Makers of membrane switches, flexible circuits and printed labels punch locating holes on printed marks, so that later tools can pick the sheet up in register. Today an operator lines each mark up through a magnifier, which is slow, tiring and uneven. They need a camera-guided punching workstation. A seated operator slides the sheet roughly into place, and the machine finds the mark and punches the hole on it.

Sheets are limp, scratch easily and are often wide, with marks near the middle. Hole size changes from job to job, and the operator changes the tools. Waste must not collect on the table, and tools and gauges need a place within reach. One person moves the station between lines, where it must then stand firmly. The rooms are dry, at 10 to 35 °C.

The maker is a medium-sized machine builder with sheet-metal, welding, machining and assembly shops. Its suppliers cover castings, mouldings, extrusions, heat treatment, grinding, coating and electronics.

| Need | Target or limit |
|---|---|
| Holes and sheet | 1 to 5 mm, in sheet up to 3 mm |
| Punching force | 2.5 kN |
| Reach | middle of a 460 mm sheet |
| Placing by hand | mark anywhere in 10 × 8 mm |
| Hole to mark | ±0.05 mm |
| Cycle, mark seen to machine ready | 0.6 s |
| Table | 700 to 850 mm high, bears 500 N |
| Knee room | 500 mm wide, 300 mm deep from table edge |
| Overall size | 1400 × 900 × 1250 mm high |
| Mass | 225 kg |
| Supply | 230 V, 500 W; air at 0.5 to 0.7 MPa |
| Finger safety | closing gaps keep 25 mm (ISO 13854) |
| Volume | 360 a year |
| Works cost | 6,000 euros |

## Design

## What the sheet asks for

The force sets the head. A 5 mm hole in 1 mm film with a shear strength of 60 MPa takes π × 5 × 1 × 60 = 940 N, so 2.5 kN leaves room for stripping and worn edges. The reach asks for 230 mm behind the hole. The placing window asks for short, quick moves. Limp sheet asks for a machine that leaves it lying still.

## Move the tool, not the sheet

A fixed punch with a gripper carriage would have to carry sheets 460 mm wide, and limp film would buckle ahead of the grippers. I clamp the sheet and move punch and die together. Both sit on one C-frame, so their alignment doesn't depend on the slides, and the punching force closes inside the frame.

The camera rides on the same frame, 18 mm ahead of the parked punch. Its field is 13 × 10 mm. The head therefore needs 13 mm of travel across and 18 + 5 = 23 mm forwards.

## A lever instead of a cylinder over the punch

At 0.5 MPa and 85% efficiency, a direct cylinder needs 2500 / (0.85 × 0.5) = 5,880 mm², which means a 100 mm bore. That would stand in the camera's view. An electric press giving 2.5 kN at 0.1 m/s adds 250 W to a connected load that already fills the 500 W limit.

A 40 mm cylinder at the rear, working through a 5 to 1 lever, gives 0.5 × 1257 × 0.85 × 5 = 2,670 N at the lowest air pressure. The piston's whole 40 mm becomes 8 mm at the punch, and it stops on its own cushions. Turning the rod in its eye sets the punch depth.

Two 8 mm C45 plates form the lever, on needle bearings at the pivot. A short link with bronze bushes drives a hardened 12 mm ram in a preloaded ball bush. A urethane cap leads the punch tip by 1 mm and strips the sheet.

## The C-frame

The throat is 266 mm deep. The frame is 50 mm S235 plate with a spine 66 mm deep. Punch and cylinder load the spine with (2500 × 299 − 500 × 60) / 36,300 + 3000 / 3300 = 21 MPa, and the lower arm sees a similar stress. At 0.7 MPa, with a notch factor of 2 in the corners, it is about 62 MPa. That is far below yield; the depth is there for stiffness, because the 3 mm punch has only 0.03 mm a side in its die. Its shift under load has yet to be worked out.

A casting would need a pattern and would still be machined at every seat. At 360 a year I flame cut the plate and mill it. The seats for the ram's bush and the die's pilot are reamed in one set-up. The pilot has room in its seat, so the die is centred on the lowered punch before its holder is tightened.

## Two stages from one set of pieces

Each axis has two size 15 profile rails, four preloaded blocks and a 12 mm ball screw of 10 mm lead. Plain dovetail slides cost less, but they stick and jump on moves of a few hundredths.

The longest move, 23 mm at 200 mm/s, takes 0.16 s with 0.045 s of ramp, or 4.4 m/s². The lower axis moves an estimated 62 kg, rotor inertia included: 62 × 4.4 plus some 30 N of drag is about 305 N. A stepper motor with 1 N m left at speed gives 2π × 0.9 × 1 / 0.010 = 565 N. Servo motors would work too, but the cost aim rules them out. With 1,600 steps a turn, one step is 0.006 mm.

Bed, saddle and carriage are milled from S235 plate; bed and saddle get their rail grooves last. Nut and bearing housings are milled aluminium. Urethane buffers stand 0.5 mm beyond the soft limits, and the nut's housing runs into them.

## Holding the sheet

Two 8 mm spring-return cylinders press a slotted stainless foot down with 2 × (0.85 × 0.6 × 50 − 4) = 43 N at 0.6 MPa, and with 35 N at 0.5 MPa. They stand on the fixed cover, so the foot can't drag the sheet as the head moves. The foot lifts 6 mm, which passes 3 mm sheet.

## A desk round a moving frame

A separate electrical cabinet would take floor space and have to be moved as well. I put electrics and air in two pedestals under the table, with a 560 mm knee opening between them.

The frame is welded from 40 × 40 × 2 mm S235 tube, sawn to length. Folded sheet pans close most of it. Their flanges stand 2° open, so that only the flange edges meet the tubes. Doors, skirts and arm cover are laser cut and folded too, since no mould pays at 360 a year.

The top is 15 mm acrylic, faced and routed. Beside the arm, steel joists and the rim keep its clear span behind the punch to 235 mm. A 500 N load on a 200 mm strip gives 500 × 235 / 4 / 7,500 = 4 MPa. Under the arm the slab's rear edge is free: an 88 mm strip from joist to joist sees 500 × 560 / 4 / 3,300 = 21 MPa, about a third of acrylic's strength. A polished stainless insert surrounds the die and lifts out for tool changes.

At the ends of travel the slab keeps 25 mm from the C-frame's spine, in front and at both sides. In front its recess is cut 2 mm deeper for that, since the throat's corner radius would otherwise leave only 23 mm at the slab's lower edge. Slugs fall through the lower arm and a hose into a box in the knee space. A drawer above the knees holds tools.

Casters rated at 80 kg each carry the station even on three wheels, 240 kg. Four levelling feet take over at the line.

## Bought parts, leads and hoses

Guides, screws, motors, cylinders, valves, camera, screen, computer and switchgear are bought. A tray behind the drawer takes leads from one pedestal to the other. Every line from the desk into the arm cover parts at a plug or union inside its skirts, and the camera's conduit at the roof, so the cover lifts off. The camera's lead runs in a flexible conduit that bends with the head.

The stop knob drops a contactor that cuts both motor drivers and the valves. Punch and presser then rise. Releasing the knob starts nothing.

## Putting it together and reaching in again

1. Weld and coat the frame; fit feet and casters.
2. Build both stages on the bench, tighten the nut flanges last, then shim and bolt the bed into the frame.
3. Build the head on the bench and lower it onto the stages.
4. Slide the top in through the throat, centre and shim the die, and lay in the insert.
5. Fit the camera mount, then cover, presser, screen, camera and panels.

The hood at the rear comes off for the Y motor and the cylinder. A hatch above it gives access to the depth setting. Punch and die are each released by one set screw.

## Check against the brief

- **Holes and sheet:** missed at the extreme. In 3 mm sheet the stripper takes about 520 N, which leaves (2500 − 520) / (π × 5 × 3) = 42 MPa for a 5 mm hole. Harder sheet of that thickness needs smaller holes. Film of 60 MPa would take π × 5 × 3 × 60 + 520 = 3,350 N, so before release for such holes the cylinder must grow to 50 mm bore, which gives 4,170 N at 0.5 MPa, and the head must be worked out again for it: at 0.7 MPa the link's 6 mm bush would carry 5,840 / 48 = 122 MPa, against the 100 MPa that it bears.
- **Punching force:** not shown. The 2,670 N at 0.5 MPa rest on an assumed 85%; at 79% they miss 2,500 N. The 50 mm cylinder would settle it.
- **Reach:** met. At least 261 mm lies between hole and cover skirts, against 230 mm.
- **Placing:** met for marks up to 2 mm across, 13 × 10 mm against 10 × 8 mm. The buyer must name the largest mark.
- **Hole to mark:** to be tested. From 10 to 35 °C the camera's aluminium mount grows 117 × 0.000011 × 25 = 0.03 mm more than the steel frame, so it must become steel or be calibrated anew as the room warms.
- **Cycle:** to be tested. Two moves, the punch stroke and the presser add up to 0.51 s, which leaves 0.09 s for picture, valves and settling.
- **Table:** height met, 770 mm. Bearing 500 N isn't shown: the slab's rear strip, taken alone, sags 23 mm, and the C-frame passes 5 mm below. The whole slab's sag, creep and notched corners must be worked out, and its edge stiffened if need be.
- **Knee room:** met, 560 mm wide and 330 mm deep in front of the slug box. The opening is only 570 mm high, which will trouble tall operators. This stays open: the drawer must move aside and the rail and roof under it must rise, unless the buyer accepts the height.
- **Size:** met, 1250 × about 780 × 1117 mm to the top of the conduit.
- **Mass:** met as modelled, about 200 kg against 225 kg; fence and hood will add to it.
- **Moving and standing:** met. At 5% rolling drag it takes a 100 N push; on its feet, 500 N at the front edge tips with 37 N m against 550 N m.
- **Scratches:** to be tested. The die passes 0.1 mm under limp sheet, and may have to sit lower.
- **Supply:** not shown. The power supply gives at most 360 W and the computer takes 90 W: 499 W at 88% efficiency, but 514 W at 85%. A supply of proven efficiency must be chosen. Air from 0.5 MPa is enough with the 50 mm cylinder.
- **Finger safety:** missed. Presser and punch close from 6 mm, and the die runs to 2.5 mm from the insert's edge. Under the arm cover, which is open below, the levers come within 18 mm of its walls. Behind the screen the gap to the camera closes from about 28 to 5 mm, and the camera's post comes within 2.5 mm of the edge of its opening in the roof. Before release, presser, punch, die and levers need an interlocked fence round the presser and under the arm cover, from skirt to skirt, with a slot that passes the sheet but keeps fingers at the distance of ISO 13857. A fixed hood behind the screen must enclose the camera, its conduit and the opening. The fence's slot, its opening for tool changes and its switch have yet to be worked out, and so has the way of the grommet's three leads through the hood's walls.
- **Volume:** not shown. No piece needs a mould or a pattern; the shop hours for 360 a year are still to be worked out.
- **Cost:** not costed. Stepper motors, shared stage pieces, sawn tube and folded sheet serve it.

The axes have no encoders, so lost steps show only at the next homing. The control must home between sheets, or the motors must get encoders.

The model still has the 40 mm cylinder and the head worked out for it, and it lacks both the interlocked fence and the fixed hood behind the screen.

design.py (build123d, millimetres) builds the pieces and their assembly, and ends with product, the parts list, where each made piece names the folder of its shop programs. Its other words: bodies: what moves as one, the first standing still; joins: how the copies of a body hold; joints: a tree, each at 0 in the pose drawn; stops: copies that meet at the end of a range; loops: pins that close a linkage; couples: gears, screws, belts and cables; cables: drawn only; order: each copy with the way it comes from, and how far; show: about six seconds of the product at work; beside: lies by the product; bends: pressed aside as the other moves; carries: the load of its use; yearly: how many are made in a year; spec: the ratings, loads, sizes and flows of such a product; drives: what moves each axis; tools: tool points with their payload; unit: two parts of one bought reducer or screw. Part 1 of 4:

FILE: design.py
"""Desk-style camera-guided target punch: a camera on the head finds a printed mark, an XY stage moves punch and die onto it."""

import math

from build123d import *


# ---------------------------------------------------------------- desk
TOP_W, TOP_D, TOP_T, TOP_Z, TOP_EDGE = 1250, 680, 15, 770, 3  # slab; with the arm cover the footprint is 1250 x 770
TUBE, TUBE_WALL, TUBE_R = 40, 2, 3
HALF = TUBE / 2
RIM_W, RIM_D = 1220, 650
RIM_Z = TOP_Z - TOP_T - TUBE
BASE_W, BASE_D, BASE_Z, FRONT, PEDESTAL = 1120, 600, 90, -285, 280
BACK = FRONT + BASE_D
MID_Y = FRONT + BASE_D / 2
OUTER_X = BASE_W / 2
KNEE_X = OUTER_X - PEDESTAL
BAY_X, BAY_W, BAY_D = OUTER_X - PEDESTAL / 2, PEDESTAL - 2 * TUBE, BASE_D - 2 * TUBE
SILL_Z = BASE_Z + TUBE
DOOR_H, DOOR_GAP = 440, 1.5
LINTEL_Z = SILL_Z + DOOR_H
DOOR_Z = SILL_Z + DOOR_H / 2
FASCIA_H = RIM_Z - LINTEL_Z - TUBE
FASCIA_Z = RIM_Z - FASCIA_H / 2
KNEE_POST_Y, KNEE_BACK_Y = 70, 72
KNEE_WALL_D = KNEE_POST_Y - HALF - FRONT - TUBE
REAR_WALL_D = BACK - TUBE - KNEE_POST_Y - HALF
SLIDE_Z, BEARER_Z = 645, 528  # middle of the tubes for drawer slides and bed
BEARER_Y = (KNEE_POST_Y + TUBE, BACK - HALF)
THIN, PANEL_T, THICK, STRIP_T = 1.2, 1.5, 2, 5
FLANGE, FLANGE_OPEN, SEAM = 15, 2, 0.05  # an infill's flanges stand 2 degrees open: its face has 0.6 of room a side, and their edges are dressed to the tubes
STRIP_W, PANEL_GAP, PANEL_EDGE = 25, 1, 14
PANEL_SCREW_Z = (143, 660)
TOP_SCREW_X, TOP_SCREW_Y, TOP_GRIP, TOP_NUT_D, TOP_NUT_L = 550, 275, 8, 10, 12
TOP_SINK_D, TOP_HOLE_D = 12, 6.6  # room to centre the slab on the die, and for the acrylic to grow
NOTCH_X, NOTCH_Y, NOTCH_R, FINGER_GAP = 102, 271, 6.5, 25  # the gap that does not crush a finger, ISO 13854
INSERT_W, INSERT_D, INSERT_T, INSERT_Y, INSERT_R = 180, 240, 3, 37, 6
LIFT_HOLE, LIFT_HOLE_D, DIE_ROOM = (22, -61), 10, 2.5
WELL_W, WELL_Y, WELL_R = 100, (-72, 90), 8  # opening under the insert, with room for fingers and key at a tool change
CROSS_JOIST_Y, WELL_JOIST_Y, WELL_JOIST_L = WELL_Y[0] - HALF, KNEE_POST_Y - TUBE, KNEE_X - WELL_W / 2  # they bear the slab before and beside the die
PLUG_T, PLUG_PLAY, STEM = 12, 1, 12  # the plug enters any bore to EN 10219, and is pushed into its outer corner for welding
BUSH_D, BUSH_L, BUSH_RIM_D, BUSH_RIM_T = 18, 14, 24, 3
CASTER_X, CASTER_TURNS = 412, (224, 44, 224, 44)
HINGE_OFF, HINGE_L, HINGE_Z = 8, 28, (178, 522)
HINGE_X = OUTER_X - TUBE
LATCH_X, LATCH_T, LATCH_PIN, LATCH_SCREW = 360, 5, 22, 38
LATCH_BOX = (22, 62)
STOP_W, STOP_H, STOP_T, TONGUE_T = 18, 30, 3, 2.5
TONGUE_DEPTH = FLANGE + STOP_T + 0.6
SELECTOR_X, KEY_X, CONTROL_HOLE = -470, -380, 22.5  # 22 mm panel controls
DRAWER_GAP, DRAWER_PROUD, DRAWER_TRAVEL = 2, 2, 140
TRAY_D, TRAY_H, TRAY_Z = 225, 75, 620
TRAY_Y = FRONT - DRAWER_PROUD + THIN
SLIDE_L, SLIDE_T, SLIDE_Y, SLIDE_FIX, SLIDE_TAPS = 200, 12.7, -268, (50, 170), (25, 130)
TRACK_NUT_D, TRACK_NUT_L = 8, 10
HANDLE_PITCH, HANDLE_OUT, HANDLE_D, HANDLE_FOOT = 128, 25, 9, 7
SLUG_BOX, SLUG_BOX_H, SLUG_BOX_Z, EAR_W, EAR_H, EAR_PITCH = 80, 135, 430, 124, 24, 104
SLUG_Y = KNEE_BACK_Y - THICK - SLUG_BOX / 2
EAR_Z = SLUG_BOX_Z + SLUG_BOX_H - EAR_H
SLUG_HOLE, SLUG_HOLE_Y = 24, 18
VENT_L, VENT_W, VENT_PITCH, VENT_ROWS, VENT_Z = 120, 5, 14, 8, 190
INLET_X, INLET_Y, INLET_D = 465, -95, 16  # hole in each floor for air and mains
DUCT_W, DUCT_H, DUCT_Y, DUCT_Z = 20, 12, -14, SLIDE_Z + HALF  # cable tray behind the drawer
LOOP_W, LOOP_H, LOOP_L, LOOP_WALL, LOOP_Y, ARM_LOOP_Y, ARM_LOOP_Z = 53, 14, 12, 1.5, (240, -23), (262, 250), 873  # cable holders under the joists and in the arm cover
BOND_X, BOND_Z, DOOR_BOND_Z, PANEL_BOND_Y, STUD_L, STUD_RIM = 535, 420, 250, -150, 12, 0.8  # earth studs on frame, doors and side panels

# ---------------------------------------------------------------- stages
X_TRAVEL, Y_TRAVEL, LEAD = 13, 23, 10
STAGE_Y = 222
PLATE_T, GROOVE, CHANNEL_W, CHANNEL_DEEP = 25, 2, 64, 12
PLATE_FROM, PLATE_TO = -115, 125
RAIL_W, RAIL_H, RAIL_L, RAIL_V, RAIL_PITCH, RAIL_GRIP = 15, 15, 220, 65, 60, 9.7  # size 15 profile rail
GUIDE_H, BLOCK_U, BLOCK_PITCH, BLOCK_GRIP, BLOCK_THREAD = 28, 55, 26, 7.5, 5
AXIS_H = 10
BED_W, BED_TONGUE, BED_STEP, BED_BOLT_X, BED_BOLT_OFF, ACCESS_D = 480, 180, 103, 210, 5, 20  # the rear bolts go in through holes in the rim
SADDLE_V = (-106, 90)
CARRIAGE, CARRIAGE_T, FOOT_PLATE_W = 180, 15, 140
SHIM_T = 2  # a pack, made up to level the bed on the welded frame; the die has a shim of its own
BED_Z = BEARER_Z + HALF + BUSH_RIM_T + SHIM_T
Y_SEAT = BED_Z + PLATE_T - GROOVE
X_SEAT = Y_SEAT + GUIDE_H + PLATE_T - GROOVE
CARRIAGE_Z = X_SEAT + GUIDE_H
BED_Y = STAGE_Y - Y_TRAVEL / 2
NUT_U, NUT_BLOCK_L, NUT_BLOCK_W, NUT_BLOCK_LOW, NUT_GRIP = -10, 30, 60, 21, 5.5
NUT_D, NUT_L, NUT_FLANGE_D, NUT_FLANGE_T, NUT_FLATS, NUT_PCD = 24, 42, 40, 10, 30, 32  # 1210 flanged ball nut
NUT_SEAT = NUT_D + 0.3  # the nut finds its own place on the screw, and only its flange is held
HOUSING_U, HOUSING_L, HOUSING_TOP, HOUSING_SCREW_V, HOUSING_GRIP = 62, 20, 16, 24, 32
BEARING_D, BEARING_B, JOURNAL = 26, 8, 10  # 7000 angular-contact bearing
BEARING_U = HOUSING_U + HOUSING_L - 2 * BEARING_B
CAP_W, CAP_H, CAP_T, CAP_BORE, CAP_GAP = 40, 31, 5, 21, 0.6  # the cap bears on the outer rings, also of a pair 0.5 under its width
COUPLING_U, COUPLING_L, SHAFT_D = 94, 30, 8
MOTOR_PLATE_W, MOTOR_PLATE_T, MOTOR_PLATE_TOP, MOTOR_PLATE_V, MOTOR_PLATE_LOW = 100, 10, 30, 42, 21
MOTOR_W, MOTOR_L, MOTOR_PITCH, MOTOR_SPIGOT, MOTOR_FLANGE = 57, 76, 47.14, 38.1, 5  # NEMA 23 face
MOTOR_U = PLATE_TO + MOTOR_PLATE_T
BUFFER_D, BUFFER_H, BUFFER_V, BUFFER_GRIP, BUFFER_PIN_L, OVERRUN = 12, 14, 25.5, 0.2, 26, 0.5  # urethane rings on headless pins, so that the nut's block meets rubber only
FLAG_T, FLAG_PITCH, FLAG_UP, FLAG_REACH, FLAG_DROP = 1.5, 16, 7, 13.5, 18
X_FLAG_U, Y_FLAG_V, SENSOR_PITCH, SENSOR_T = -80, 60, 19, 3
X_SENSOR = (X_FLAG_U - FLAG_REACH - X_TRAVEL / 2, -CARRIAGE / 2 - FLAG_T / 2)
Y_SENSOR = (Y_TRAVEL / 2 + Y_FLAG_V + FLAG_REACH, -PLATE_FROM + FLAG_T / 2)
FOOT_SCREW_X, COLUMN_SCREW_X, FOOT_SCREW_Y, FOOT_GRIP = 55, 13, 65, 6.5
DOWEL, DOWEL_SEAT, DOWEL_SLIP, DOWEL_L, COLUMN_DOWEL_Y = 6, 5.97, 6.03, 20, 35  # 6 mm pins: pressed in, or a slip fit

# ---------------------------------------------------------------- head but for its nose
CAMERA_Y, PARK = 12, 18
PUNCH_Y = CAMERA_Y + PARK
STROKE, LIFT = 8, 6
FRAME_T, NOSE_W, NOSE_L, NOSE_WALL = 50, 32, 30, 11
FRAME_Z = CARRIAGE_Z + 2 * CARRIAGE_T
JAW_Z, JAW_TIP_Y, JAW_TIP_Z, JAW_ROOT_Y = 750, PUNCH_Y - 31, 715, 125
THROAT_Y, SPINE_Y, ARM_Z, ARM_TOP, FRAME_R = 296, 362, 822, 896, 11
NOSE_Y, NOSE_Z, SHELF_Z, SHELF_Y, CHIN_Y = PUNCH_Y - NOSE_WALL, 805, 840, 72, 100
RECESS_X, RECESS_Y = (FRAME_T + X_TRAVEL) / 2 + FINGER_GAP, THROAT_Y - Y_TRAVEL - FINGER_GAP - 2  # the throat's corner radius comes 1.8 nearer at the slab's lower edge
SHORT_ARM, LEVER_RATIO, PIVOT_Z = 60, 5, 877
LONG_ARM, CYLINDER_STROKE = SHORT_ARM * LEVER_RATIO, STROKE * LEVER_RATIO  # the piston runs from end to end, and stops on its own cushions
SWING = math.degrees(math.asin(STROKE / 2 / SHORT_ARM))
PIVOT_Y = PUNCH_Y + SHORT_ARM * math.cos(math.radians(SWING))
LEVER_T, LEVER_END_R, LEVER_HUB_R, WASHER_T = 8, 11, 18, 1
LEVER_X = FRAME_T / 2 + WASHER_T + 0.1
PIN_D, PIN_PLAY, PIN_SLIP, PIN_END = 12, 0.01, 12.02, 1  # h6 pins: they are pushed through the levers by hand, one by one
PIN_GROOVE_D, PIN_GROOVE_W, LEVER_SCREW_L = 11, 4, 5  # a set screw in each lever stands in the pin's groove, on the side that bears no load
LEVER_MID = LEVER_X + LEVER_T / 2
NEEDLE_D, NEEDLE_B, NEEDLE_SEAT = 18, 16, 17.98  # HK1216-2RS drawn-cup bearing to DIN 618, in an N6 seat
LINK_L, LINK_T, LINK_R, LINER_WALL, LINER_PLAY, LINER_GRIP, EYE_W = 22, 8, (7, 10.5), 1, 0.02, 0.03, 16  # both eyes have solid bushes with the diameters of ISO 4379, in H7 bores; they are reamed to their pins once they are pressed in
SLEEVE_L = LEVER_X - EYE_W / 2 - 0.2
RAM_D, RAM_PLAY, RAM_Z, RAM_BUSH_D, GLUE_GAP = 12, 0.005, 798, 18, 0.04  # an h5 ram; the balls of its bush are preloaded on it, so that it has no play
FORK_D, FORK_W, FORK_FLOOR, FORK_TAPER, FORK_TOP = 16, LINK_T + 0.7, 8, (9, 5.5), 7  # the slot takes the link's plate as rolled; floor, taper and top are measured from the wrist pin
WRIST_Z = PIVOT_Z + STROKE / 2 - LINK_L
HOLE_D, SHANK_D, SHANK_IN, POINT_L, POINT_CONE, RAM_SCREW_UP, TOOL_PLAY = 3, 6, 10, 11, 2.5, 4, 0.01  # one of the tool sets from 1 to 5 mm
FLAT_L, FLAT_DEEP = 5, 0.5  # the set screw's seat on the shank
SHOE_Z, STRIPPER_LEAD, STRIPPER_D, STRIPPER_NOSE, STRIPPER_GRIP = TOP_Z + LIFT, 1, 12, 4, 0.2  # 130 N/mm: it still pushes with 130 N as the tip leaves the sheet
TIP_Z, STRIPPER_L = SHOE_Z + STRIPPER_LEAD, RAM_Z - SHOE_Z
DIE_D, DIE_H, DIE_LAND, DIE_RELIEF, SLUG_BORE = 12, 10, 3, 4, 7  # the die lifts out under the raised punch
DIE_PLAY = 0.06  # for sheet of 0.4 to 1.2 mm; film and board have dies of their own
DIE_Z, DIE_SHIM_T = TOP_Z - 0.1, 0.9  # the shim is made up last, and after each regrind, so that the die passes just under the sheet
PILOT_L, PILOT_GRIP, PILOT_SEAT = 16, 0.02, 12.2  # drill bush DIN 179 A 7 x 16: pressed into the holder's bore, it stands in a seat in line with the ram's, with room to centre the die on the punch
PILOT_Z = DIE_Z - DIE_H - DIE_SHIM_T - PILOT_L
HOLDER_W, HOLDER_END, HOLDER_T, HOLDER_SCREW, HOLDER_GRIP = 48, PUNCH_Y + 14, 15.5, (17, PUNCH_Y - 21), 9
BACKLIGHT_D, BACKLIGHT_H, BACKLIGHT_LEAD_Z, BACKLIGHT_SCREW_Z, DIE_SCREW_Z, LEAD_SLOT_W, LEAD_SLOT_TURN = 16, 12, 6, 12, 12.5, 5, 40
SPOUT_M = 10
TRUNNION_Z, TRUNNION_D, LUG_T, LUG_R, LUG_SCREW_Y = 700, 12, 8, 14, (301, 349)
CYLINDER_Y = PIVOT_Y + LONG_ARM * math.cos(math.radians(SWING))
EYE_Z = PIVOT_Z - CYLINDER_STROKE / 2
CYLINDER_BORE, CYLINDER_OD, CYLINDER_ENDS, PORT_Z, PISTON_Z = 40, 46, (-30, 90), (-22, 80), (12, 26)
REED_Z = (23, 23 + CYLINDER_STROKE)  # punch up, and punch down
ROD_SHOULDER, ROD_THREAD, ROD_FLATS, EYE_L, EYE_NUT_T = 97, 24, 13, 50, 6  # the rod is turned 4 either way in its eye, which sets the punch 0.8 deeper or higher

# ---------------------------------------------------------------- arm cover, presser, camera and screen
COVER_W, COVER_T, COVER_Z, COVER_TOP, BEVEL, COVER_END = 124, 2.5, 825, 920, 18, 430
COVER_FRONT, LEAN, BROW_Z, COVER_SEAM = -8, 20, 893, 0.25
BROW_Y = COVER_FRONT - (BROW_Z - COVER_Z) * math.tan(math.radians(LEAN))
WINDOW_W, WINDOW_H = 50, 48
SKIRT_X, SKIRT_Y, SKIRT_KNEE, SKIRT_Z, SKIRT_LAP = 100, 278, 772, 660, 17
SKIRT_SCREWS = [(y, z) for y in (350, 410) for z in (672, 702)]
SKIRT_DOWELS, SKIRT_DOWEL_L, SKIRT_DOWEL_OUT = [(y, 687) for y in (345, 415)], 16, 5  # reamed through skirt and cheek once the presser is set
CHEEK_T, CHEEK_Z, CHEEK_LAP = 4, BEARER_Z - HALF, 20
CHEEK_X = SKIRT_X - COVER_T
HOOD_LAP, HOOD_SCREWS = 26, [(414, z) for z in (535, 630)]
HATCH_W, HATCH_H, HATCH_Z, HATCH_LAP = 70, 80, 805, (10, 15)  # for the spanners that set the depth
CONDUIT_AT, CONDUIT_M, GROMMET_AT, GROMMET_HOLE = (-28, 120), 12, (-27, 92), 18  # the grommet passes the plugs of its three leads
CLIP_X, CLIP_Y, CLIP_W, CLIP_PAD, CLIP_L, CLIP_BORE, CLIP_MOUTH, CLIP_UP = 26, (178, 228), 12, 1.5, 6, 4.2, 3, 4  # clips under the roof keep the lamp's lead and the right presser's hose off the levers
CROSSING_Z = COVER_TOP - COVER_T - CLIP_UP
SIGHT_W, SIGHT_Y = 36, (-5, 55)  # opening in the roof for the camera's post and its view
UNPLUG_FROM, UNPLUG_TO, INLINE_D, INLINE_L, UNION_D, UNION_L = (51, 805), (88, 758), 12, 34, 9.5, 32  # every line into the cover parts inside the skirts' mouths
INLINE_LANES, UNION_LANES = {"screen": (-1, 308), "touch": (-1, 321), "camera": (-1, 334), "lamp": (1, 293)}, {"left": (-1, 284), "right": (-1, 295)}
PRESSER_X, PRESSER_Y, PRESSER_M, PRESSER_STROKE = 43, 6, 12, 10  # the foot meets the table before the cylinders' ends
PRESSER_BLOCK_W, PRESSER_BLOCK_Z, PRESSER_BLOCK_H, PRESSER_BLOCK_BACK = 28, 826, 16, 9
PRESSER_SCREW_S, PRESSER_SCREW_PITCH = 7.5, 9
BAR_W, BAR_Y, BAR_Z, BAR_T, BAR_GAP, BAR_SCREW_Y = 96, (-19, 15), 794, 6, 52, (0, 12)  # the lamp shines in behind the bar's bridge
SHOE_T, SHOE_FRONT, SHOE_BACK, SHOE_SLOT, SHOE_BRIDGE = 1.5, -14, 22, 30, 7
LAMP_S, LAMP_OUT, LAMP_L, LAMP_BRACKET_W, LAMP_SCREW_S, LAMP_SCREW_X = 50, 12, 34, 22, 62, 6
CAMERA_W, CAMERA_H, CAMERA_Z, LENS_L, CAMERA_SCREW_Z = 30, 45, 977, 50, (12, 34)
MOUNT_W, MOUNT_T, MOUNT_Y, MOUNT_TAIL, MOUNT_BORE = 49, 20, (-5, 78, 160), 20, 16  # the camera's plate on the C-frame; it also shuts the roof's opening from below
MOUNT_SCREW_Y, MOUNT_DOWEL_Y, MOUNT_GRIP = (118, 140), (106, 153), 10
POST_W, POST_T, POST_SUNK, POST_PLAY, POST_PITCH, POST_GRIP, CAMERA_GRIP = 18, 20, 3, 0.05, 10, 8, 10
POST_Y, POST_Z = CAMERA_Y + (CAMERA_W + POST_T) / 2, ARM_TOP + MOUNT_T - POST_SUNK
SCREEN_W, SCREEN_H, SCREEN_T, SCREEN_BACK, SCREEN_Y, SCREEN_Z, SCREEN_TILT = 200, 162, 24, 32, -73, 926, 6
DISPLAY_W, DISPLAY_H, DISPLAY_UP, VESA = 162, 122, 85, 75  # 8 inch display; VESA 75 holes
SCREEN_PLUG_X, TOUCH_X = -48, 84
STAND_W, STAND_H, STAND_T, STAND_END, STAND_NOTCH, STAND_FORK, STAND_SCREW_X, STAND_SCREW_Y = 92, 128, 4, 28, (44, -12), (48, 45), 37, (-16, 20)

# ---------------------------------------------------------------- inside the pedestals
GEAR_W, GEAR_H, GEAR_Z, GEAR_EDGE, GEAR_RAIL_L = 440, 350, 170, 20, 540
GEAR_X = KNEE_X + TUBE + STRIP_T + THICK
DIN_AT, DIN_L, DIN_PITCH, BREAKER_A, TERMINALS_A, CONTACTOR_A = (90, 70), 180, 166, 150, 90, 30  # 35 mm DIN rail
SUPPLY_AT, SUPPLY_L, SUPPLY_W, SUPPLY_EARS, SUPPLY_LEADS = (-112, 104), 215, 115, [(-70, 63.5), (70, -63.5)], (-35, 0, 30)
DRIVER_AT, DRIVER_PITCH = [(120, 185), (120, 280)], 112
BOARD_AT, BOARD_W, BOARD_H, BOARD_T, BOARD_R, BOARD_EDGE, STANDOFF = (-90, 255), 150, 100, 1.6, 3, 5, 8
BOARD_PLUGS = {"supply": (-50, -42), "stop": (-28, -42), "punch": (-6, -42), "presser": (12, -42), "top lamp": (28, -42), "back lamp": (42, -42), "reset": (56, -42),
               "serial": (-56, 42), "selector": (-41, 42), "x home": (-26, 42), "y home": (-11, 42), "up": (3, 42), "down": (15, 42), "x drive": (35, 42), "y drive": (54, 42)}
EARTH_AT, EAR_T = (200, 120), 3
REGULATOR_AT, REGULATOR_PITCH, VALVES_AT, VALVE_PITCH = (120, 170), 34, (-110, 220), (84, 40)
COMPUTER_X, COMPUTER_Y, COMPUTER, COMPUTER_EARS = -465, 90, (84, 260, 240), (50, 280)

RIGHT, LEFT, AFT, FORE, UP, DOWN = (1, 0, 0), (-1, 0, 0), (0, 1, 0), (0, -1, 0), (0, 0, 1), (0, 0, -1)
SIDES, CUT = (-1, 1), Mode.SUBTRACT
PITCH = {3: 0.5, 4: 0.7, 5: 0.8, 6: 1, 8: 1.25, 10: 1.5, 12: 1.75}
CLEAR = {3: 3.4, 4: 4.5, 5: 5.5, 6: 6.6, 8: 9, 12: 13.5}
SINK = {4: 8, 5: 9.5, 6: 11, 8: 14.5}
CLINCH = {3: 4.2, 4: 5.4, 6: 8.7}  # holes for self-clinching nuts and standoffs


def corners(a, b, *z):
    """The four corners of an a x b rectangle about the origin."""
    return [(i * a / 2, j * b / 2, *z) for i in SIDES for j in SIDES]


RAIL_HOLES = [((k - 1.5) * RAIL_PITCH, s * RAIL_V) for s in SIDES for k in range(4)]
BLOCKS = corners(2 * BLOCK_U, 2 * RAIL_V)
BLOCK_HOLES = [(u + a, v + b) for u, v in BLOCKS for a, b in corners(BLOCK_PITCH, BLOCK_PITCH)]
NUT_BLOCK_HOLES = [(NUT_U + NUT_BLOCK_L / 2 + a, b) for a, b in corners(16, 40)]
NUT_HOLES = corners(NUT_PCD / math.sqrt(2), NUT_PCD / math.sqrt(2))
CAP_HOLES = corners(31, 22)
HOUSING_HOLES = [(HOUSING_U + HOUSING_L / 2, s * HOUSING_SCREW_V) for s in SIDES]
BED_BOLTS = [(s * BED_BOLT_X, y + BED_BOLT_OFF) for s in SIDES for y in BEARER_Y]
GEAR_HOLES = [(a, GEAR_H / 2 + b) for a, b in corners(GEAR_W - 2 * GEAR_EDGE, GEAR_H - 2 * GEAR_EDGE)]
BOARD_HOLES = corners(BOARD_W - 2 * BOARD_EDGE, BOARD_H - 2 * BOARD_EDGE)
STANDOFFS = [(BOARD_AT[0] + a, BOARD_AT[1] + b) for a, b in BOARD_HOLES]
ELECTRIC_SCREWS = [*[(a + s * DRIVER_PITCH / 2, b) for a, b in DRIVER_AT for s in SIDES], *[(SUPPLY_AT[0] + a, SUPPLY_AT[1] + b) for a, b in SUPPLY_EARS]]
DIN_SCREWS = [(DIN_AT[0] + s * DIN_PITCH / 2, DIN_AT[1]) for s in SIDES]
AIR_SCREWS = [*[(REGULATOR_AT[0] + s * REGULATOR_PITCH / 2, REGULATOR_AT[1] + 70) for s in SIDES], *[(VALVES_AT[0] + a, VALVES_AT[1] + b) for a, b in corners(*VALVE_PITCH)]]
COMPUTER_SCREWS = [(COMPUTER_X + a, COMPUTER_Y + b) for a, b in corners(*COMPUTER_EARS)]


def buffer_spots(travel):
    """Where the buffers stand: a pair astride the screw, just beyond each soft limit of a stage."""
    room = travel / 2 + OVERRUN + BUFFER_D / 2
    return [(u, s * BUFFER_V) for u in (NUT_U - room, NUT_U + NUT_BLOCK_L + room) for s in SIDES]


def sensor_holes(spot):
    return [(spot[0], spot[1] + s * SENSOR_PITCH / 2) for s in SIDES]


# Frames of the sub-assemblies. A stage has x towards its motor and z = 0 on its rail seats.
Y_STAGE = Pos(0, BED_Y, Y_SEAT) * Rot(0, 0, 90)
X_STAGE = Pos(0, STAGE_Y, X_SEAT)
STAGES = (Y_STAGE, X_STAGE)
RIDERS = (Y_STAGE * Pos(Y_TRAVEL / 2, 0, 0), X_STAGE)
LEVER = Pos(0, PIVOT_Y, PIVOT_Z) * Rot(-SWING, 0, 0)
LEVER_PINS = {-SHORT_ARM: DOWN, 0: UP, LONG_ARM: DOWN}  # and the side of each one's set screw
CYLINDER = Pos(0, CYLINDER_Y, TRUNNION_Z)
LINK = Pos(0, PUNCH_Y, WRIST_Z) * Rot(0, -90, 0)
SCREW_AFT = Rot(0, 0, 180)  # the set screws of punch and die both press from the rear, so that the play of both tools lies to the same side
BACKLIGHT = Pos(0, CAMERA_Y, JAW_Z) * Rot(0, 0, LEAD_SLOT_TURN - 90)  # x along its lead
FACE = Pos(0, COVER_FRONT, COVER_Z) * Rot(90 + LEAN, 0, 0)
SCREEN = Pos(0, SCREEN_Y, SCREEN_Z) * Rot(90 - SCREEN_TILT, 0, 0)
ELECTRIC = Location(Plane((GEAR_X, 0, GEAR_Z), x_dir=AFT, z_dir=RIGHT))
AIR = Location(Plane((-GEAR_X, 0, GEAR_Z), x_dir=FORE, z_dir=LEFT))
CASTERS = [Pos(s * CASTER_X, y, 0) * Rot(0, 0, turn) for (s, y), turn in zip([(s, y) for y in (FRONT + HALF, BACK - HALF) for s in SIDES], CASTER_TURNS)]
FOOT_IN = HALF - PLUG_PLAY / 2 + SEAM
FEET = [(s * (OUTER_X - FOOT_IN), y) for s in SIDES for y in (FRONT + FOOT_IN, BACK - FOOT_IN)]
AIR_INLET, MAINS_INLET = (-INLET_X, INLET_Y), (INLET_X, 2 * MID_Y - INLET_Y)
HOSE_END, PLUG_END = Pos(-940, -255, 8) * Rot(0, 0, 20), Pos(250, 620, 11) * Rot(0, 0, -60)


# ---------------------------------------------------------------- features
def at(place, *point):
    """A point of a sub-assembly's frame, in the product's."""
    return tuple((place * Pos(*point)).position)


def aim(point, way):
    """The place of a screw whose head bears at point and whose shank runs along way."""
    return Location(Plane(point, z_dir=-Vector(way)))


def on_front(x, z, out=0):
    """A frame on the desk's front: y up, z towards the operator."""
    return Pos(x, FRONT - out, z) * Rot(90, 0, 0)


def pan_at(point, inward, across=RIGHT):
    """The place of a pan whose face lies at point, with its flanges inward."""
    return Location(Plane(point, x_dir=across, z_dir=inward))


def brick(x, y, z, mode=Mode.ADD):
    with Locations((min(x), min(y), min(z))):
        Box(*(max(s) - min(s) for s in (x, y, z)), align=Align.MIN, mode=mode)


def rods(spots, way, d, length, mode=Mode.ADD):
    with Locations(*[Plane(spot, z_dir=way) for spot in spots]):
        Cylinder(d / 2, length, align=(Align.CENTER, Align.CENTER, Align.MIN), mode=mode)


def holes(spots, way, d, depth):
    rods(spots, way, d, depth, CUT)


def tapped(spots, way, m, depth):
    """Blind threads, with the core hole three pitches deeper."""
    holes(spots, way, m, depth)
    holes(spots, way, round(m - PITCH[m] + 0.001, 1), depth + 3 * PITCH[m])


def sunk(spots, way, m, through, grip):
    """Counterbored holes for cap screws, which leave grip under the head."""
    holes(spots, way, CLEAR[m], through)
    holes(spots, way, SINK[m], through - grip)


def lead_in(spots, way, d, size=0.5):
    with Locations(*[Plane(spot, z_dir=way) for spot in spots]):
        Cone(d / 2 + size, d / 2, size, align=(Align.CENTER, Align.CENTER, Align.MIN), mode=CUT)


def outline(plane, points, radii=()):
    """A polygon; radii: (corner's number, radius) pairs."""
    with BuildSketch(plane) as sketch:
        Polygon(*points, align=None)
        for k, radius in radii:
            fillet(sketch.vertices().sort_by_distance((*points[k], 0))[0], radius)
    return sketch.sketch


def rounded(plane, w, h, r, spots=((0, 0),)):
    with BuildSketch(plane) as sketch:
        with Locations(*spots):
            RectangleRounded(w, h, r)
    return sketch.sketch


def slots(plane, spots, length, width, turn=0):
    with BuildSketch(plane) as sketch:
        with Locations(*spots):
            SlotOverall(length, width, rotation=turn)
    return sketch.sketch


def hexagon(plane, flats):
    with BuildSketch(plane) as sketch:
        RegularPolygon(flats / 2, 6, major_radius=False)
    return sketch.sketch


def belted(plane, circles):
    """The outline round circles (x, radius) that lie in a row: a lever or a link."""
    with BuildSketch(plane) as sketch:
        for (a, r), (b, s) in zip(circles, circles[1:]):
            lean = (r - s) / (b - a)
            rise = math.sqrt(1 - lean**2)
            Polygon((a + r * lean, -r * rise), (b + s * lean, -s * rise), (b + s * lean, s * rise), (a + r * lean, r * rise), align=None)
        for x, r in circles:
            with Locations((x, 0)):
                Circle(r)
    return sketch.sketch


def turned(*profile, mode=Mode.ADD):
    """Revolves (radius, z) points about z."""
    revolve(outline(Plane.XZ, profile), Axis.Z, mode=mode)


def ring(bore, outside, z0, z1, edge=0):
    """A sleeve along z, with a lead-in chamfer at both outer edges."""
    r, s = bore / 2, outside / 2
    turned((r, z0), *([(s - edge, z0), (s, z0 + edge), (s, z1 - edge), (s - edge, z1)] if edge else [(s, z0), (s, z1)]), (r, z1))


def bent(plane, path, t):
    """The section of a sheet that lies to the left of path, bent on an inside radius of t."""
    points = [Vector(p) for p in path]
    ways = [(b - a).normalized() for a, b in zip(points, points[1:])]
    lefts = [Vector(-w.Y, w.X) for w in ways]
    far = [p + (a + b) * (t / (1 + a.dot(b))) for p, a, b in zip(points, [lefts[0], *lefts], [*lefts, lefts[-1]])]
    radii = []
    for k, (a, b) in enumerate(zip(ways, ways[1:]), 1):
        left = a.cross(b).Z > 0
        radii += [(k, 2 * t if left else t), (-k - 1, t if left else 2 * t)]
    return outline(plane, [(p.X, p.Y) for p in points + far[::-1]], radii)


def pan(w, h, t=THIN, depth=FLANGE, splay=0):
    """A panel on z = 0 with four flanges folded up, and open corners."""
    for plane, across, along in ((Plane.XZ, w, h), (Plane.YZ, h, w)):
        extrude(bent(plane, [(-across / 2 - splay, depth), (-across / 2, 0), (across / 2, 0), (across / 2 + splay, depth)], t), along / 2 - 2 * t, both=True)


def infill(w, h, t=THIN, depth=FLANGE):
    """A pan that is stitch-welded into an opening of the frame, along the edges of its flanges."""
    splay = depth * math.tan(math.radians(FLANGE_OPEN))
    pan(w - 2 * (splay + SEAM), h - 2 * (splay + SEAM), t, depth, splay)


def tube(length, mitres=(), size=TUBE):
    """Square tube along x, about its middle; mitres: the ends that are cut back at 45 degrees towards +y."""
    extrude(rounded(Plane.YZ, size, size, TUBE_R), length / 2, both=True)
    extrude(rounded(Plane.YZ, size - 2 * TUBE_WALL, size - 2 * TUBE_WALL, TUBE_R - TUBE_WALL), length / 2, both=True, mode=CUT)
    for s in mitres:
        extrude(outline(Plane.XY, [(s * (length / 2 + HALF), -TUBE), (s * (length / 2 + HALF), TUBE), (s * (length / 2 - 3 * HALF), TUBE)]), TUBE, both=True, mode=CUT)


def plain_tube(length, mitres=()):
    with BuildPart() as part:
        tube(length, mitres)
    return part.part


def plain_infill(w, h):
    with BuildPart() as part:
        infill(w, h)
    return part.part


# ---------------------------------------------------------------- welded frame
def make_post():
    return plain_tube(RIM_Z - BASE_Z)


def make_knee_post():
    return plain_tube(RIM_Z - SILL_Z)


def make_side_rail():
    return plain_tube(BAY_D)


def make_lintel():
    return plain_tube(BAY_W)


def make_knee_rail():
    return plain_tube(2 * KNEE_X)


def make_bed_rail():
    return plain_tube(REAR_WALL_D)


def make_front_rim():
    return plain_tube(RIM_W, SIDES)


def make_side_rim():
    return plain_tube(RIM_D, SIDES)


REAR_RIM_X, REAR_RIM_Y = (RIM_W / 2 + NOTCH_X) / 2, RIM_D / 2 - HALF
ACCESS_AT = (BED_BOLT_X - REAR_RIM_X, REAR_RIM_Y - BEARER_Y[1] - BED_BOLT_OFF, HALF)


def make_rear_rim():
    with BuildPart() as part:
        tube(RIM_W / 2 - NOTCH_X, [1])
        holes([ACCESS_AT], DOWN, ACCESS_D, TUBE)
    return part.part


def make_well_joist():
    return plain_tube(WELL_JOIST_L)


def make_sill():
    with BuildPart() as part:
        tube(BAY_W)
        holes([(CASTER_X - BAY_X, 0, -HALF)], UP, BUSH_D, TUBE_WALL)
    return part.part


def make_slide_rail():
    with BuildPart() as part:
        tube(KNEE_WALL_D)
        holes([(SLIDE_Y + y - FRONT - TUBE - KNEE_WALL_D / 2, 0, HALF) for y in SLIDE_FIX], DOWN, TRACK_NUT_D, TUBE_WALL)
    return part.part


def make_bearer():
    with BuildPart() as part:
        tube(2 * KNEE_X)
        holes([(s * BED_BOLT_X, BED_BOLT_OFF, HALF) for s in SIDES], DOWN, BUSH_D, TUBE_WALL)
    return part.part


def make_joist():
    with BuildPart() as part:
        tube(RIM_D - 2 * TUBE)
        holes([(s * TOP_SCREW_Y, TOP_SCREW_X - OUTER_X + HALF, HALF) for s in SIDES], DOWN, TOP_NUT_D, TUBE_WALL)
    return part.part


def make_foot_plug():
    with BuildPart() as part:
        size = TUBE - 2 * TUBE_WALL - PLUG_PLAY
        extrude(rounded(Plane.XY, size, size, 1.5), PLUG_T)
        holes([(0, 0, 0)], UP, STEM, PLUG_T)
    return part.part


def make_weld_bush():  # takes a caster's stem or a bed bolt
    with BuildPart() as part:
        r, rim = BUSH_D / 2 - 0.1, BUSH_RIM_D / 2
        turned((STEM / 2, -BUSH_L), (r - 0.5, -BUSH_L), (r, 0.5 - BUSH_L), (r, 0), (rim, 0), (rim, BUSH_RIM_T), (STEM / 2, BUSH_RIM_T))
    return part.part


def make_panel_strip():
    with BuildPart() as part:
        brick((SILL_Z + 1, RIM_Z - 1), (-STRIP_W / 2, STRIP_W / 2), (0, STRIP_T))
        holes([(z, PANEL_EDGE - STRIP_W / 2, 0) for z in PANEL_SCREW_Z], UP, 5, STRIP_T)
    return part.part


def make_gear_rail():
    with BuildPart() as part:
        brick((-GEAR_RAIL_L / 2, GEAR_RAIL_L / 2), (-STRIP_W / 2, STRIP_W / 2), (0, STRIP_T))
        holes([(s * (GEAR_W / 2 - GEAR_EDGE) - MID_Y, 0, 0) for s in SIDES], UP, 5, STRIP_T)
    return part.part


def make_door_stop():
    with BuildPart() as part:
        brick((-STOP_W / 2, STOP_W / 2), (-STOP_H / 2, STOP_H / 2), (-STOP_T, 0))
    return part.part


def make_cable_tray():
    with BuildPart() as part:
        half = DUCT_W / 2
        extrude(bent(Plane.YZ, [(-half, DUCT_H), (-half, 0), (half, 0), (half, DUCT_H)], THIN), KNEE_X + HALF, both=True)
    return part.part


def make_knee_wall():
    return plain_infill(KNEE_WALL_D, SLIDE_Z - HALF - SILL_Z)


def make_rear_wall():
    return plain_infill(REAR_WALL_D, BEARER_Z - HALF - SILL_Z)


def make_knee_back():
    with BuildPart() as part:
        infill(2 * KNEE_X, DOOR_H, THICK, KNEE_POST_Y + HALF - KNEE_BACK_Y)
        holes([(s * EAR_PITCH / 2, EAR_Z - DOOR_Z, 0) for s in SIDES], UP, CLINCH[4], THICK)
    return part.part


def make_knee_roof():
    with BuildPart() as part:
        infill(2 * KNEE_X, KNEE_BACK_Y - FRONT - TUBE)
        holes([(0, SLUG_HOLE_Y - (KNEE_BACK_Y + FRONT + TUBE) / 2, 0)], UP, SLUG_HOLE, THIN)
    return part.part


def make_floor():
    with BuildPart() as part:
        infill(BAY_W, BAY_D, THICK)
        holes([(AIR_INLET[0] + BAY_X, MID_Y - AIR_INLET[1], 0)], UP, INLET_D + 0.3, THICK)
        holes([(x + BAY_X, MID_Y - y, 0) for x, y in COMPUTER_SCREWS], UP, CLINCH[4], THICK)
    return part.part


def make_rear_panel():
    with BuildPart() as part:
        infill(BAY_W, RIM_Z - SILL_Z)
        vents = [(0, s * VENT_Z + (k - (VENT_ROWS - 1) / 2) * VENT_PITCH) for s in SIDES for k in range(VENT_ROWS)]
        extrude(slots(Plane.XY, vents, VENT_L, VENT_W), THIN, mode=CUT)
    return part.part


def fascia(spots):
    with BuildPart() as part:
        infill(BAY_W, FASCIA_H)
        holes([(x, 0, 0) for x in spots], UP, CONTROL_HOLE, THIN)
    return part.part


def make_left_fascia():
    return fascia([SELECTOR_X + BAY_X, KEY_X + BAY_X])


def make_right_fascia():
    return fascia([0])


CHEEK_MID = (CHEEK_Z + RIM_Z) / 2


def cheek(side):
    """Closes the stage's bay at the rear and carries the arm cover."""
    with BuildPart() as part:
        path = [(CHEEK_X, COVER_END - 2 * THICK - 0.5 - BACK), (CHEEK_X, CHEEK_T), (KNEE_X + CHEEK_LAP, CHEEK_T)]
        extrude(bent(Plane.XY, path[::-1], CHEEK_T), (RIM_Z - CHEEK_Z) / 2, both=True)
        holes([(CHEEK_X, y - BACK, z - CHEEK_MID) for y, z in SKIRT_SCREWS], LEFT, CLINCH[6], CHEEK_T)
        holes([(CHEEK_X, y - BACK, z - CHEEK_MID) for y, z in SKIRT_DOWELS], LEFT, DOWEL_SEAT, CHEEK_T)
        holes([(CHEEK_X, y - BACK, z - CHEEK_MID) for y, z in HOOD_SCREWS], LEFT, 4, CHEEK_T)
        if side < 0:
            mirror(about=Plane.YZ, mode=Mode.REPLACE)
    return part.part


def make_left_cheek():
    return cheek(-1)


def make_right_cheek():
    return cheek(1)


def make_hood_back():  # comes off for the Y motor and the cylinder
    with BuildPart() as part:
        x, low = CHEEK_X + THICK, 3 * THICK
        extrude(bent(Plane.YZ, [(BACK + 1 - COVER_END, 0), (0, 0), (0, RIM_Z - CHEEK_Z)], THICK), CHEEK_X - CHEEK_T - 0.5, both=True)
        extrude(bent(Plane.XY.offset(low), [(x, -HOOD_LAP), (x, 0), (-x, 0), (-x, -HOOD_LAP)], THICK), SKIRT_Z - 2 - CHEEK_Z - low, dir=UP)
        holes([(-x, y - COVER_END, z - CHEEK_Z) for y, z in HOOD_SCREWS], RIGHT, CLEAR[4], 2 * x)
    return part.part


# ---------------------------------------------------------------- panels, doors, drawer and top
def make_side_panel():
    with BuildPart() as part:
        half = BAY_D / 2 - PANEL_GAP
        brick((-half, half), (SILL_Z + PANEL_GAP, RIM_Z - PANEL_GAP), (0, PANEL_T))
        holes([(s * (BAY_D / 2 - PANEL_EDGE), z, 0) for s in SIDES for z in PANEL_SCREW_Z], UP, CLEAR[5], PANEL_T)
    return part.part


def make_door():
    with BuildPart() as part:
        pan(BAY_W - 2 * DOOR_GAP, DOOR_H - 2 * DOOR_GAP)
        extrude(rounded(Plane.XY, LATCH_BOX[0] + 0.5, LATCH_BOX[1] + 0.5, 0.5, [(BAY_X - LATCH_X, 0)]), THIN, mode=CUT)
        holes([(BAY_X - LATCH_X, s * LATCH_SCREW, 0) for s in SIDES], UP, CLEAR[3], THIN)
    return part.part


def make_drawer_front():
    with BuildPart() as part:
        pan(2 * (KNEE_X - DRAWER_GAP), FASCIA_H - 2 * DRAWER_GAP)
        holes([(s * HANDLE_PITCH / 2, 0, 0) for s in SIDES], UP, CLEAR[4], THIN)
    return part.part


def make_drawer_tray():
    with BuildPart() as part:
        half = KNEE_X - SLIDE_T
        extrude(bent(Plane.XZ, [(-half, TRAY_H), (-half, 0), (half, 0), (half, TRAY_H)], THIN), TRAY_D - 2 * THIN, dir=AFT)
        extrude(bent(Plane.YZ, [(0, 0), (TRAY_D, 0), (TRAY_D, TRAY_H)], THIN), half - 2 * THIN, both=True)
        holes([(-half, SLIDE_Y + y - TRAY_Y, SLIDE_Z - TRAY_Z) for y in SLIDE_TAPS], RIGHT, CLEAR[4], 2 * half)
    return part.part


TOP_HALF = [(TOP_W / 2, -TOP_D / 2), (TOP_W / 2, TOP_D / 2), (NOTCH_X, TOP_D / 2), (NOTCH_X, NOTCH_Y), (RECESS_X, NOTCH_Y), (RECESS_X, RECESS_Y)]
TOP_OUTLINE, TOP_RADII = TOP_HALF + [(-x, y) for x, y in TOP_HALF[::-1]], [(k, 5) for k in (0, 1, 4, 7, 10, 11)] + [(k, NOTCH_R) for k in (3, 5, 6, 8)]


def make_top():
    with BuildPart() as part:
        extrude(outline(Plane.XY, TOP_OUTLINE, TOP_RADII), TOP_T, dir=DOWN)
        fillet(part.edges().group_by(Axis.Z)[-1].filter_by(lambda e: abs(e.center().X) > NOTCH_X + 1 or e.center().Y < 0), TOP_EDGE)
        extrude(rounded(Plane.XY, INSERT_W + 1, INSERT_D + 1, INSERT_R + 0.5, [(0, INSERT_Y)]), -INSERT_T, mode=CUT)
        extrude(rounded(Plane.XY, WELL_W, WELL_Y[1] - WELL_Y[0], WELL_R, [(0, sum(WELL_Y) / 2)]), -TOP_T, mode=CUT)
        for d, depth in ((TOP_HOLE_D, TOP_T), (TOP_SINK_D, TOP_T - TOP_GRIP)):
            holes(corners(2 * TOP_SCREW_X, 2 * TOP_SCREW_Y, 0), DOWN, d, depth)
    return part.part


def make_work_insert():
    with BuildPart() as part:
        extrude(rounded(Plane.XY, INSERT_W, INSERT_D, INSERT_R), INSERT_T)
        room = DIE_D + 2 * DIE_ROOM
        extrude(rounded(Plane.XY, X_TRAVEL + room, Y_TRAVEL + room, 4, [(0, PUNCH_Y - Y_TRAVEL / 2 - INSERT_Y)]), INSERT_T, mode=CUT)
        holes([(LIFT_HOLE[0], LIFT_HOLE[1] - INSERT_Y, 0)], UP, LIFT_HOLE_D, INSERT_T)
    return part.part


def make_slug_box():
    with BuildPart() as part:
        tube(SLUG_BOX_H, size=SLUG_BOX)
    return part.part


def make_slug_box_floor():
    with BuildPart() as part:
        extrude(rounded(Plane.XY, SLUG_BOX, SLUG_BOX, TUBE_R), -THICK)
    return part.part


def make_slug_box_ear():
    with BuildPart() as part:
        extrude(rounded(Plane.XY, EAR_W, EAR_H, 4), THICK)
        holes([(s * EAR_PITCH / 2, 0, 0) for s in SIDES], UP, CLEAR[4], THICK)
    return part.part


# ---------------------------------------------------------------- stages
def stage_seats(travel, sensor):
    """What bed and saddle share: rail grooves, the screw's channel, and threads and seats for all that stands on them."""
    length = (PLATE_FROM, PLATE_TO)
    for s in SIDES:
        brick(length, (s * RAIL_V - RAIL_W / 2 - 0.05, s * RAIL_V + RAIL_W / 2 + 0.05), (0, GROOVE), CUT)
    brick(length, (-CHANNEL_W / 2, CHANNEL_W / 2), (-CHANNEL_DEEP, GROOVE), CUT)
    tapped([(*p, 0) for p in RAIL_HOLES], DOWN, 4, 8)
    holes([(*p, -CHANNEL_DEEP) for p in HOUSING_HOLES], DOWN, 5, PLATE_T)
    holes([(*p, -CHANNEL_DEEP) for p in buffer_spots(travel)], DOWN, DOWEL_SEAT, PLATE_T)
    tapped([(*p, GROOVE) for p in sensor_holes(sensor)], DOWN, 3, 7)
    tapped([(PLATE_TO, s * MOTOR_PLATE_V, AXIS_H - MOTOR_PLATE_LOW) for s in SIDES], LEFT, 6, 12)


def make_bed():
    with BuildPart() as part:
        wide, narrow = BED_W / 2, BED_TONGUE / 2
        edge = [(PLATE_FROM, -wide), (BED_STEP, -wide), (BED_STEP, -narrow), (PLATE_TO, -narrow), (PLATE_TO, narrow), (BED_STEP, narrow), (BED_STEP, wide), (PLATE_FROM, wide)]
        extrude(outline(Plane.XY.offset(GROOVE), edge, [(2, FRAME_R), (5, FRAME_R)]), PLATE_T, dir=DOWN)
        stage_seats(Y_TRAVEL, Y_SENSOR)
        holes([(y - BED_Y, x, GROOVE) for x, y in BED_BOLTS], DOWN, CLEAR[12], PLATE_T)
    return part.part


def make_saddle():
    with BuildPart() as part:
        under = GROOVE - PLATE_T
        brick((PLATE_FROM, PLATE_TO), SADDLE_V, (under, GROOVE))
        stage_seats(X_TRAVEL, X_SENSOR)
        sunk([(v, u, GROOVE) for u, v in BLOCK_HOLES], DOWN, 4, PLATE_T, BLOCK_GRIP)
        sunk([(v, u, GROOVE) for u, v in NUT_BLOCK_HOLES], DOWN, 5, PLATE_T, NUT_GRIP)
        tapped([(PLATE_FROM, Y_FLAG_V - k * FLAG_PITCH, under + FLAG_UP) for k in (0, 1)], RIGHT, 3, 6)
    return part.part


def make_carriage():
    with BuildPart() as part:
        brick((-CARRIAGE / 2, CARRIAGE / 2), (-CARRIAGE / 2, CARRIAGE / 2), (0, CARRIAGE_T))
        sunk([(*p, CARRIAGE_T) for p in BLOCK_HOLES], DOWN, 4, CARRIAGE_T, BLOCK_GRIP)
        sunk([(*p, CARRIAGE_T) for p in NUT_BLOCK_HOLES], DOWN, 5, CARRIAGE_T, NUT_GRIP)
        holes(corners(2 * FOOT_SCREW_X, 2 * FOOT_SCREW_Y, 0), UP, 8, CARRIAGE_T)
        holes([(s * FOOT_SCREW_X, 0, CARRIAGE_T) for s in SIDES], DOWN, DOWEL_SEAT, CARRIAGE_T)
        tapped([(X_FLAG_U + k * FLAG_PITCH, -CARRIAGE / 2, FLAG_UP) for k in (0, 1)], AFT, 3, 6)
    return part.part


def make_foot_plate():
    with BuildPart() as part:
        brick((-FOOT_PLATE_W / 2, FOOT_PLATE_W / 2), (-CARRIAGE / 2, CARRIAGE / 2), (0, CARRIAGE_T))
        sunk(corners(2 * FOOT_SCREW_X, 2 * FOOT_SCREW_Y, CARRIAGE_T), DOWN, 8, CARRIAGE_T, FOOT_GRIP)
        sunk(corners(2 * COLUMN_SCREW_X, 2 * FOOT_SCREW_Y, 0), UP, 8, CARRIAGE_T, FOOT_GRIP)
        holes([p for s in SIDES for p in ((s * FOOT_SCREW_X, 0, 0), (0, s * COLUMN_DOWEL_Y, 0))], UP, DOWEL_SLIP, CARRIAGE_T)
    return part.part


def make_nut_block():
    with BuildPart() as part:
        top = GUIDE_H - AXIS_H
        brick((0, NUT_BLOCK_L), (-NUT_BLOCK_W / 2, NUT_BLOCK_W / 2), (-NUT_BLOCK_LOW, top))
        holes([(0, 0, 0)], RIGHT, NUT_SEAT, NUT_BLOCK_L)
        lead_in([(0, 0, 0)], RIGHT, NUT_SEAT)
        tapped([(0, *p) for p in NUT_HOLES], RIGHT, 4, 10)
        tapped([(u - NUT_U, v, top) for u, v in NUT_BLOCK_HOLES], DOWN, 5, 12)
    return part.part


def make_bearing_block():
    with BuildPart() as part:
        low, half, face = AXIS_H + CHANNEL_DEEP, CHANNEL_W / 2 - 0.05, HOUSING_L - CAP_GAP
        brick((0, face), (-half, half), (-low, HOUSING_TOP))
        holes([(0, 0, 0)], RIGHT, CAP_BORE, HOUSING_L)
        holes([(HOUSING_L, 0, 0)], LEFT, BEARING_D, 2 * BEARING_B)
        lead_in([(face, 0, 0)], LEFT, BEARING_D)
        tapped([(face, *p) for p in CAP_HOLES], LEFT, 3, 8)
        sunk([(u - HOUSING_U, v, HOUSING_TOP) for u, v in HOUSING_HOLES], DOWN, 5, low + HOUSING_TOP, HOUSING_GRIP)
    return part.part

def make_bearing_cap():
    with BuildPart() as part:
        extrude(rounded(Plane.YZ, CAP_W, CAP_H, 4), CAP_T)
        holes([(0, 0, 0)], RIGHT, CAP_BORE, CAP_T)
        holes([(0, *p) for p in CAP_HOLES], RIGHT, CLEAR[3], CAP_T)
    return part.part


def make_motor_plate():
    with BuildPart() as part:
        brick((0, MOTOR_PLATE_T), (-MOTOR_PLATE_W / 2, MOTOR_PLATE_W / 2), (GROOVE - PLATE_T - AXIS_H, MOTOR_PLATE_TOP))
        holes([(0, 0, 0)], RIGHT, MOTOR_SPIGOT + 0.05, MOTOR_PLATE_T)
        lead_in([(MOTOR_PLATE_T, 0, 0)], LEFT, MOTOR_SPIGOT + 0.05)
        holes([(0, *p) for p in corners(MOTOR_PITCH, MOTOR_PITCH)], RIGHT, 4, MOTOR_PLATE_T)
        holes([(0, s * MOTOR_PLATE_V, -MOTOR_PLATE_LOW) for s in SIDES], RIGHT, CLEAR[6], MOTOR_PLATE_T)
    return part.part


def make_home_flag():
    with BuildPart() as part:
        left, right, blade = -FLAG_REACH - 4, FLAG_PITCH + 8, -FLAG_REACH + 4
        edge = [(left, -FLAG_DROP), (blade, -FLAG_DROP), (blade, 1), (right, 1), (right, 2 * FLAG_UP - 1), (left, 2 * FLAG_UP - 1)]
        extrude(outline(Plane.XZ, edge, [(2, 1), (3, 2), (4, 2), (5, 2)]), FLAG_T, dir=FORE)
        extrude(slots(Plane.XZ, [(k * FLAG_PITCH, FLAG_UP) for k in (0, 1)], 9, CLEAR[3]), FLAG_T, dir=FORE, mode=CUT)
    return part.part


# ---------------------------------------------------------------- head
FRAME_EDGE = [(JAW_TIP_Y, JAW_Z), (JAW_TIP_Y, JAW_TIP_Z), (HOLDER_END, JAW_TIP_Z), (JAW_ROOT_Y, FRAME_Z), (SPINE_Y, FRAME_Z), (SPINE_Y, ARM_TOP), (SHELF_Y, ARM_TOP),
              (SHELF_Y, SHELF_Z), (NOSE_Y, SHELF_Z), (NOSE_Y, NOSE_Z), (NOSE_Y + NOSE_L, NOSE_Z), (CHIN_Y, ARM_Z), (THROAT_Y, ARM_Z), (THROAT_Y, JAW_Z)]
FRAME_RADII = [(k, FRAME_R) for k in (2, 5, 6, 7, 11, 12, 13)]


def make_c_frame():  # its origin lies on the floor, under the table's middle
    with BuildPart() as part:
        extrude(outline(Plane.YZ, FRAME_EDGE, FRAME_RADII), FRAME_T / 2, both=True)
        for s, way in zip(SIDES, (RIGHT, LEFT)):
            brick((s * NOSE_W / 2, s * FRAME_T), (0, NOSE_Y + NOSE_L), (TOP_Z, ARM_TOP), CUT)
            tapped([(s * FRAME_T / 2, y, TRUNNION_Z) for y in LUG_SCREW_Y], way, 8, 14)
            lead_in([(s * FRAME_T / 2, PIVOT_Y, PIVOT_Z)], way, NEEDLE_SEAT)
        holes([(-FRAME_T / 2, PIVOT_Y, PIVOT_Z)], RIGHT, NEEDLE_SEAT, FRAME_T)
        holes([(0, PUNCH_Y, NOSE_Z)], UP, RAM_BUSH_D, SHELF_Z - NOSE_Z)
        lead_in([(0, PUNCH_Y, SHELF_Z)], DOWN, RAM_BUSH_D, 0.3)
        holes([(0, PUNCH_Y, PILOT_Z)], UP, PILOT_SEAT, JAW_Z - PILOT_Z)
        tapped([(0, y, ARM_TOP) for y in MOUNT_SCREW_Y], DOWN, 6, 12)
        holes([(0, y, ARM_TOP) for y in MOUNT_DOWEL_Y], DOWN, DOWEL_SEAT, DOWEL_L / 2 + 2)
        tapped([(s * HOLDER_SCREW[0], HOLDER_SCREW[1], JAW_Z) for s in SIDES], DOWN, 5, 9)
        holes([(0, PUNCH_Y, JAW_TIP_Z)], UP, SPOUT_M - PITCH[SPOUT_M], JAW_Z - JAW_TIP_Z)
        holes([(0, PUNCH_Y, JAW_TIP_Z)], UP, SPOUT_M, 12)
        tapped([(x, STAGE_Y + y, FRAME_Z) for x, y in corners(2 * COLUMN_SCREW_X, 2 * FOOT_SCREW_Y)], UP, 8, 16)
        holes([(0, STAGE_Y + s * COLUMN_DOWEL_Y, FRAME_Z) for s in SIDES], UP, DOWEL_SEAT, DOWEL_L / 2 + 2)
    return part.part


def make_lever():
    with BuildPart() as part:
        extrude(belted(Plane.YZ, [(-SHORT_ARM, LEVER_END_R), (0, LEVER_HUB_R), (LONG_ARM, LEVER_END_R)]), LEVER_T / 2, both=True)
        holes([(-LEVER_T / 2, y, 0) for y in LEVER_PINS], RIGHT, PIN_SLIP, LEVER_T)
        lead_in([(-LEVER_T / 2, y, 0) for y in LEVER_PINS], RIGHT, PIN_SLIP, 0.3)
        for y, side in LEVER_PINS.items():
            holes([(0, y, 0)], side, 4, 2 * LEVER_HUB_R)
    return part.part


LINK_EYES = ((0, DOWEL), (LINK_L, PIN_D))


def make_link():
    with BuildPart() as part:
        extrude(belted(Plane.XY, [(0, LINK_R[0]), (LINK_L, LINK_R[1])]), LINK_T / 2, both=True)
        for x, pin in LINK_EYES:
            holes([(x, 0, -LINK_T / 2)], UP, pin + 2 * LINER_WALL, LINK_T)
            lead_in([(x, 0, LINK_T / 2)], DOWN, pin + 2 * LINER_WALL, 0.3)
    return part.part


def make_trunnion_lug():
    with BuildPart() as part:
        extrude(belted(Plane.YZ, [(LUG_SCREW_Y[0] - CYLINDER_Y, 12), (0, LUG_R)]), LUG_T / 2, both=True)
        holes([(-LUG_T / 2, 0, 0)], RIGHT, TRUNNION_D, LUG_T)
        holes([(-LUG_T / 2, y - CYLINDER_Y, 0) for y in LUG_SCREW_Y], RIGHT, CLEAR[8], LUG_T)
    return part.part


PIN_R, PIN_HALF, PIN_GROOVE = (PIN_D - PIN_PLAY) / 2, LEVER_X + LEVER_T + PIN_END, [LEVER_MID + s * PIN_GROOVE_W / 2 for s in SIDES]


def make_lever_pin():
    with BuildPart() as part:
        ring(0, 2 * PIN_R, -PIN_HALF, PIN_HALF, 0.5)
        for s in SIDES:
            turned(*[(r, s * PIN_GROOVE[k]) for r, k in ((PIN_GROOVE_D / 2, 0), (PIN_D, 0), (PIN_D, 1), (PIN_GROOVE_D / 2, 1))], mode=CUT)
    return part.part


def make_spacer():
    with BuildPart() as part:
        ring(PIN_D + 0.2, 16, -SLEEVE_L / 2, SLEEVE_L / 2, 0.3)
    return part.part


WRIST_UP = WRIST_Z - RAM_Z
RAM_L = WRIST_UP + FORK_TOP


def make_ram():  # the fork's taper leaves no ledge that could close on a finger
    with BuildPart() as part:
        r, s = (RAM_D - RAM_PLAY) / 2, FORK_D / 2
        turned((0, 0), (r - 0.5, 0), (r, 0.5), (r, WRIST_UP - FORK_TAPER[0]), (s, WRIST_UP - FORK_TAPER[1]), (s, RAM_L - 0.5), (s - 0.5, RAM_L), (0, RAM_L))
        brick((-FORK_W / 2, FORK_W / 2), (-FORK_D, FORK_D), (WRIST_UP - FORK_FLOOR, RAM_L), CUT)
        holes([(-FORK_D, 0, WRIST_UP)], RIGHT, DOWEL_SEAT, 2 * FORK_D)
        holes([(0, 0, 0)], UP, SHANK_D, SHANK_IN)
        holes([(0, 0, RAM_SCREW_UP)], FORE, 3, RAM_D)
    return part.part
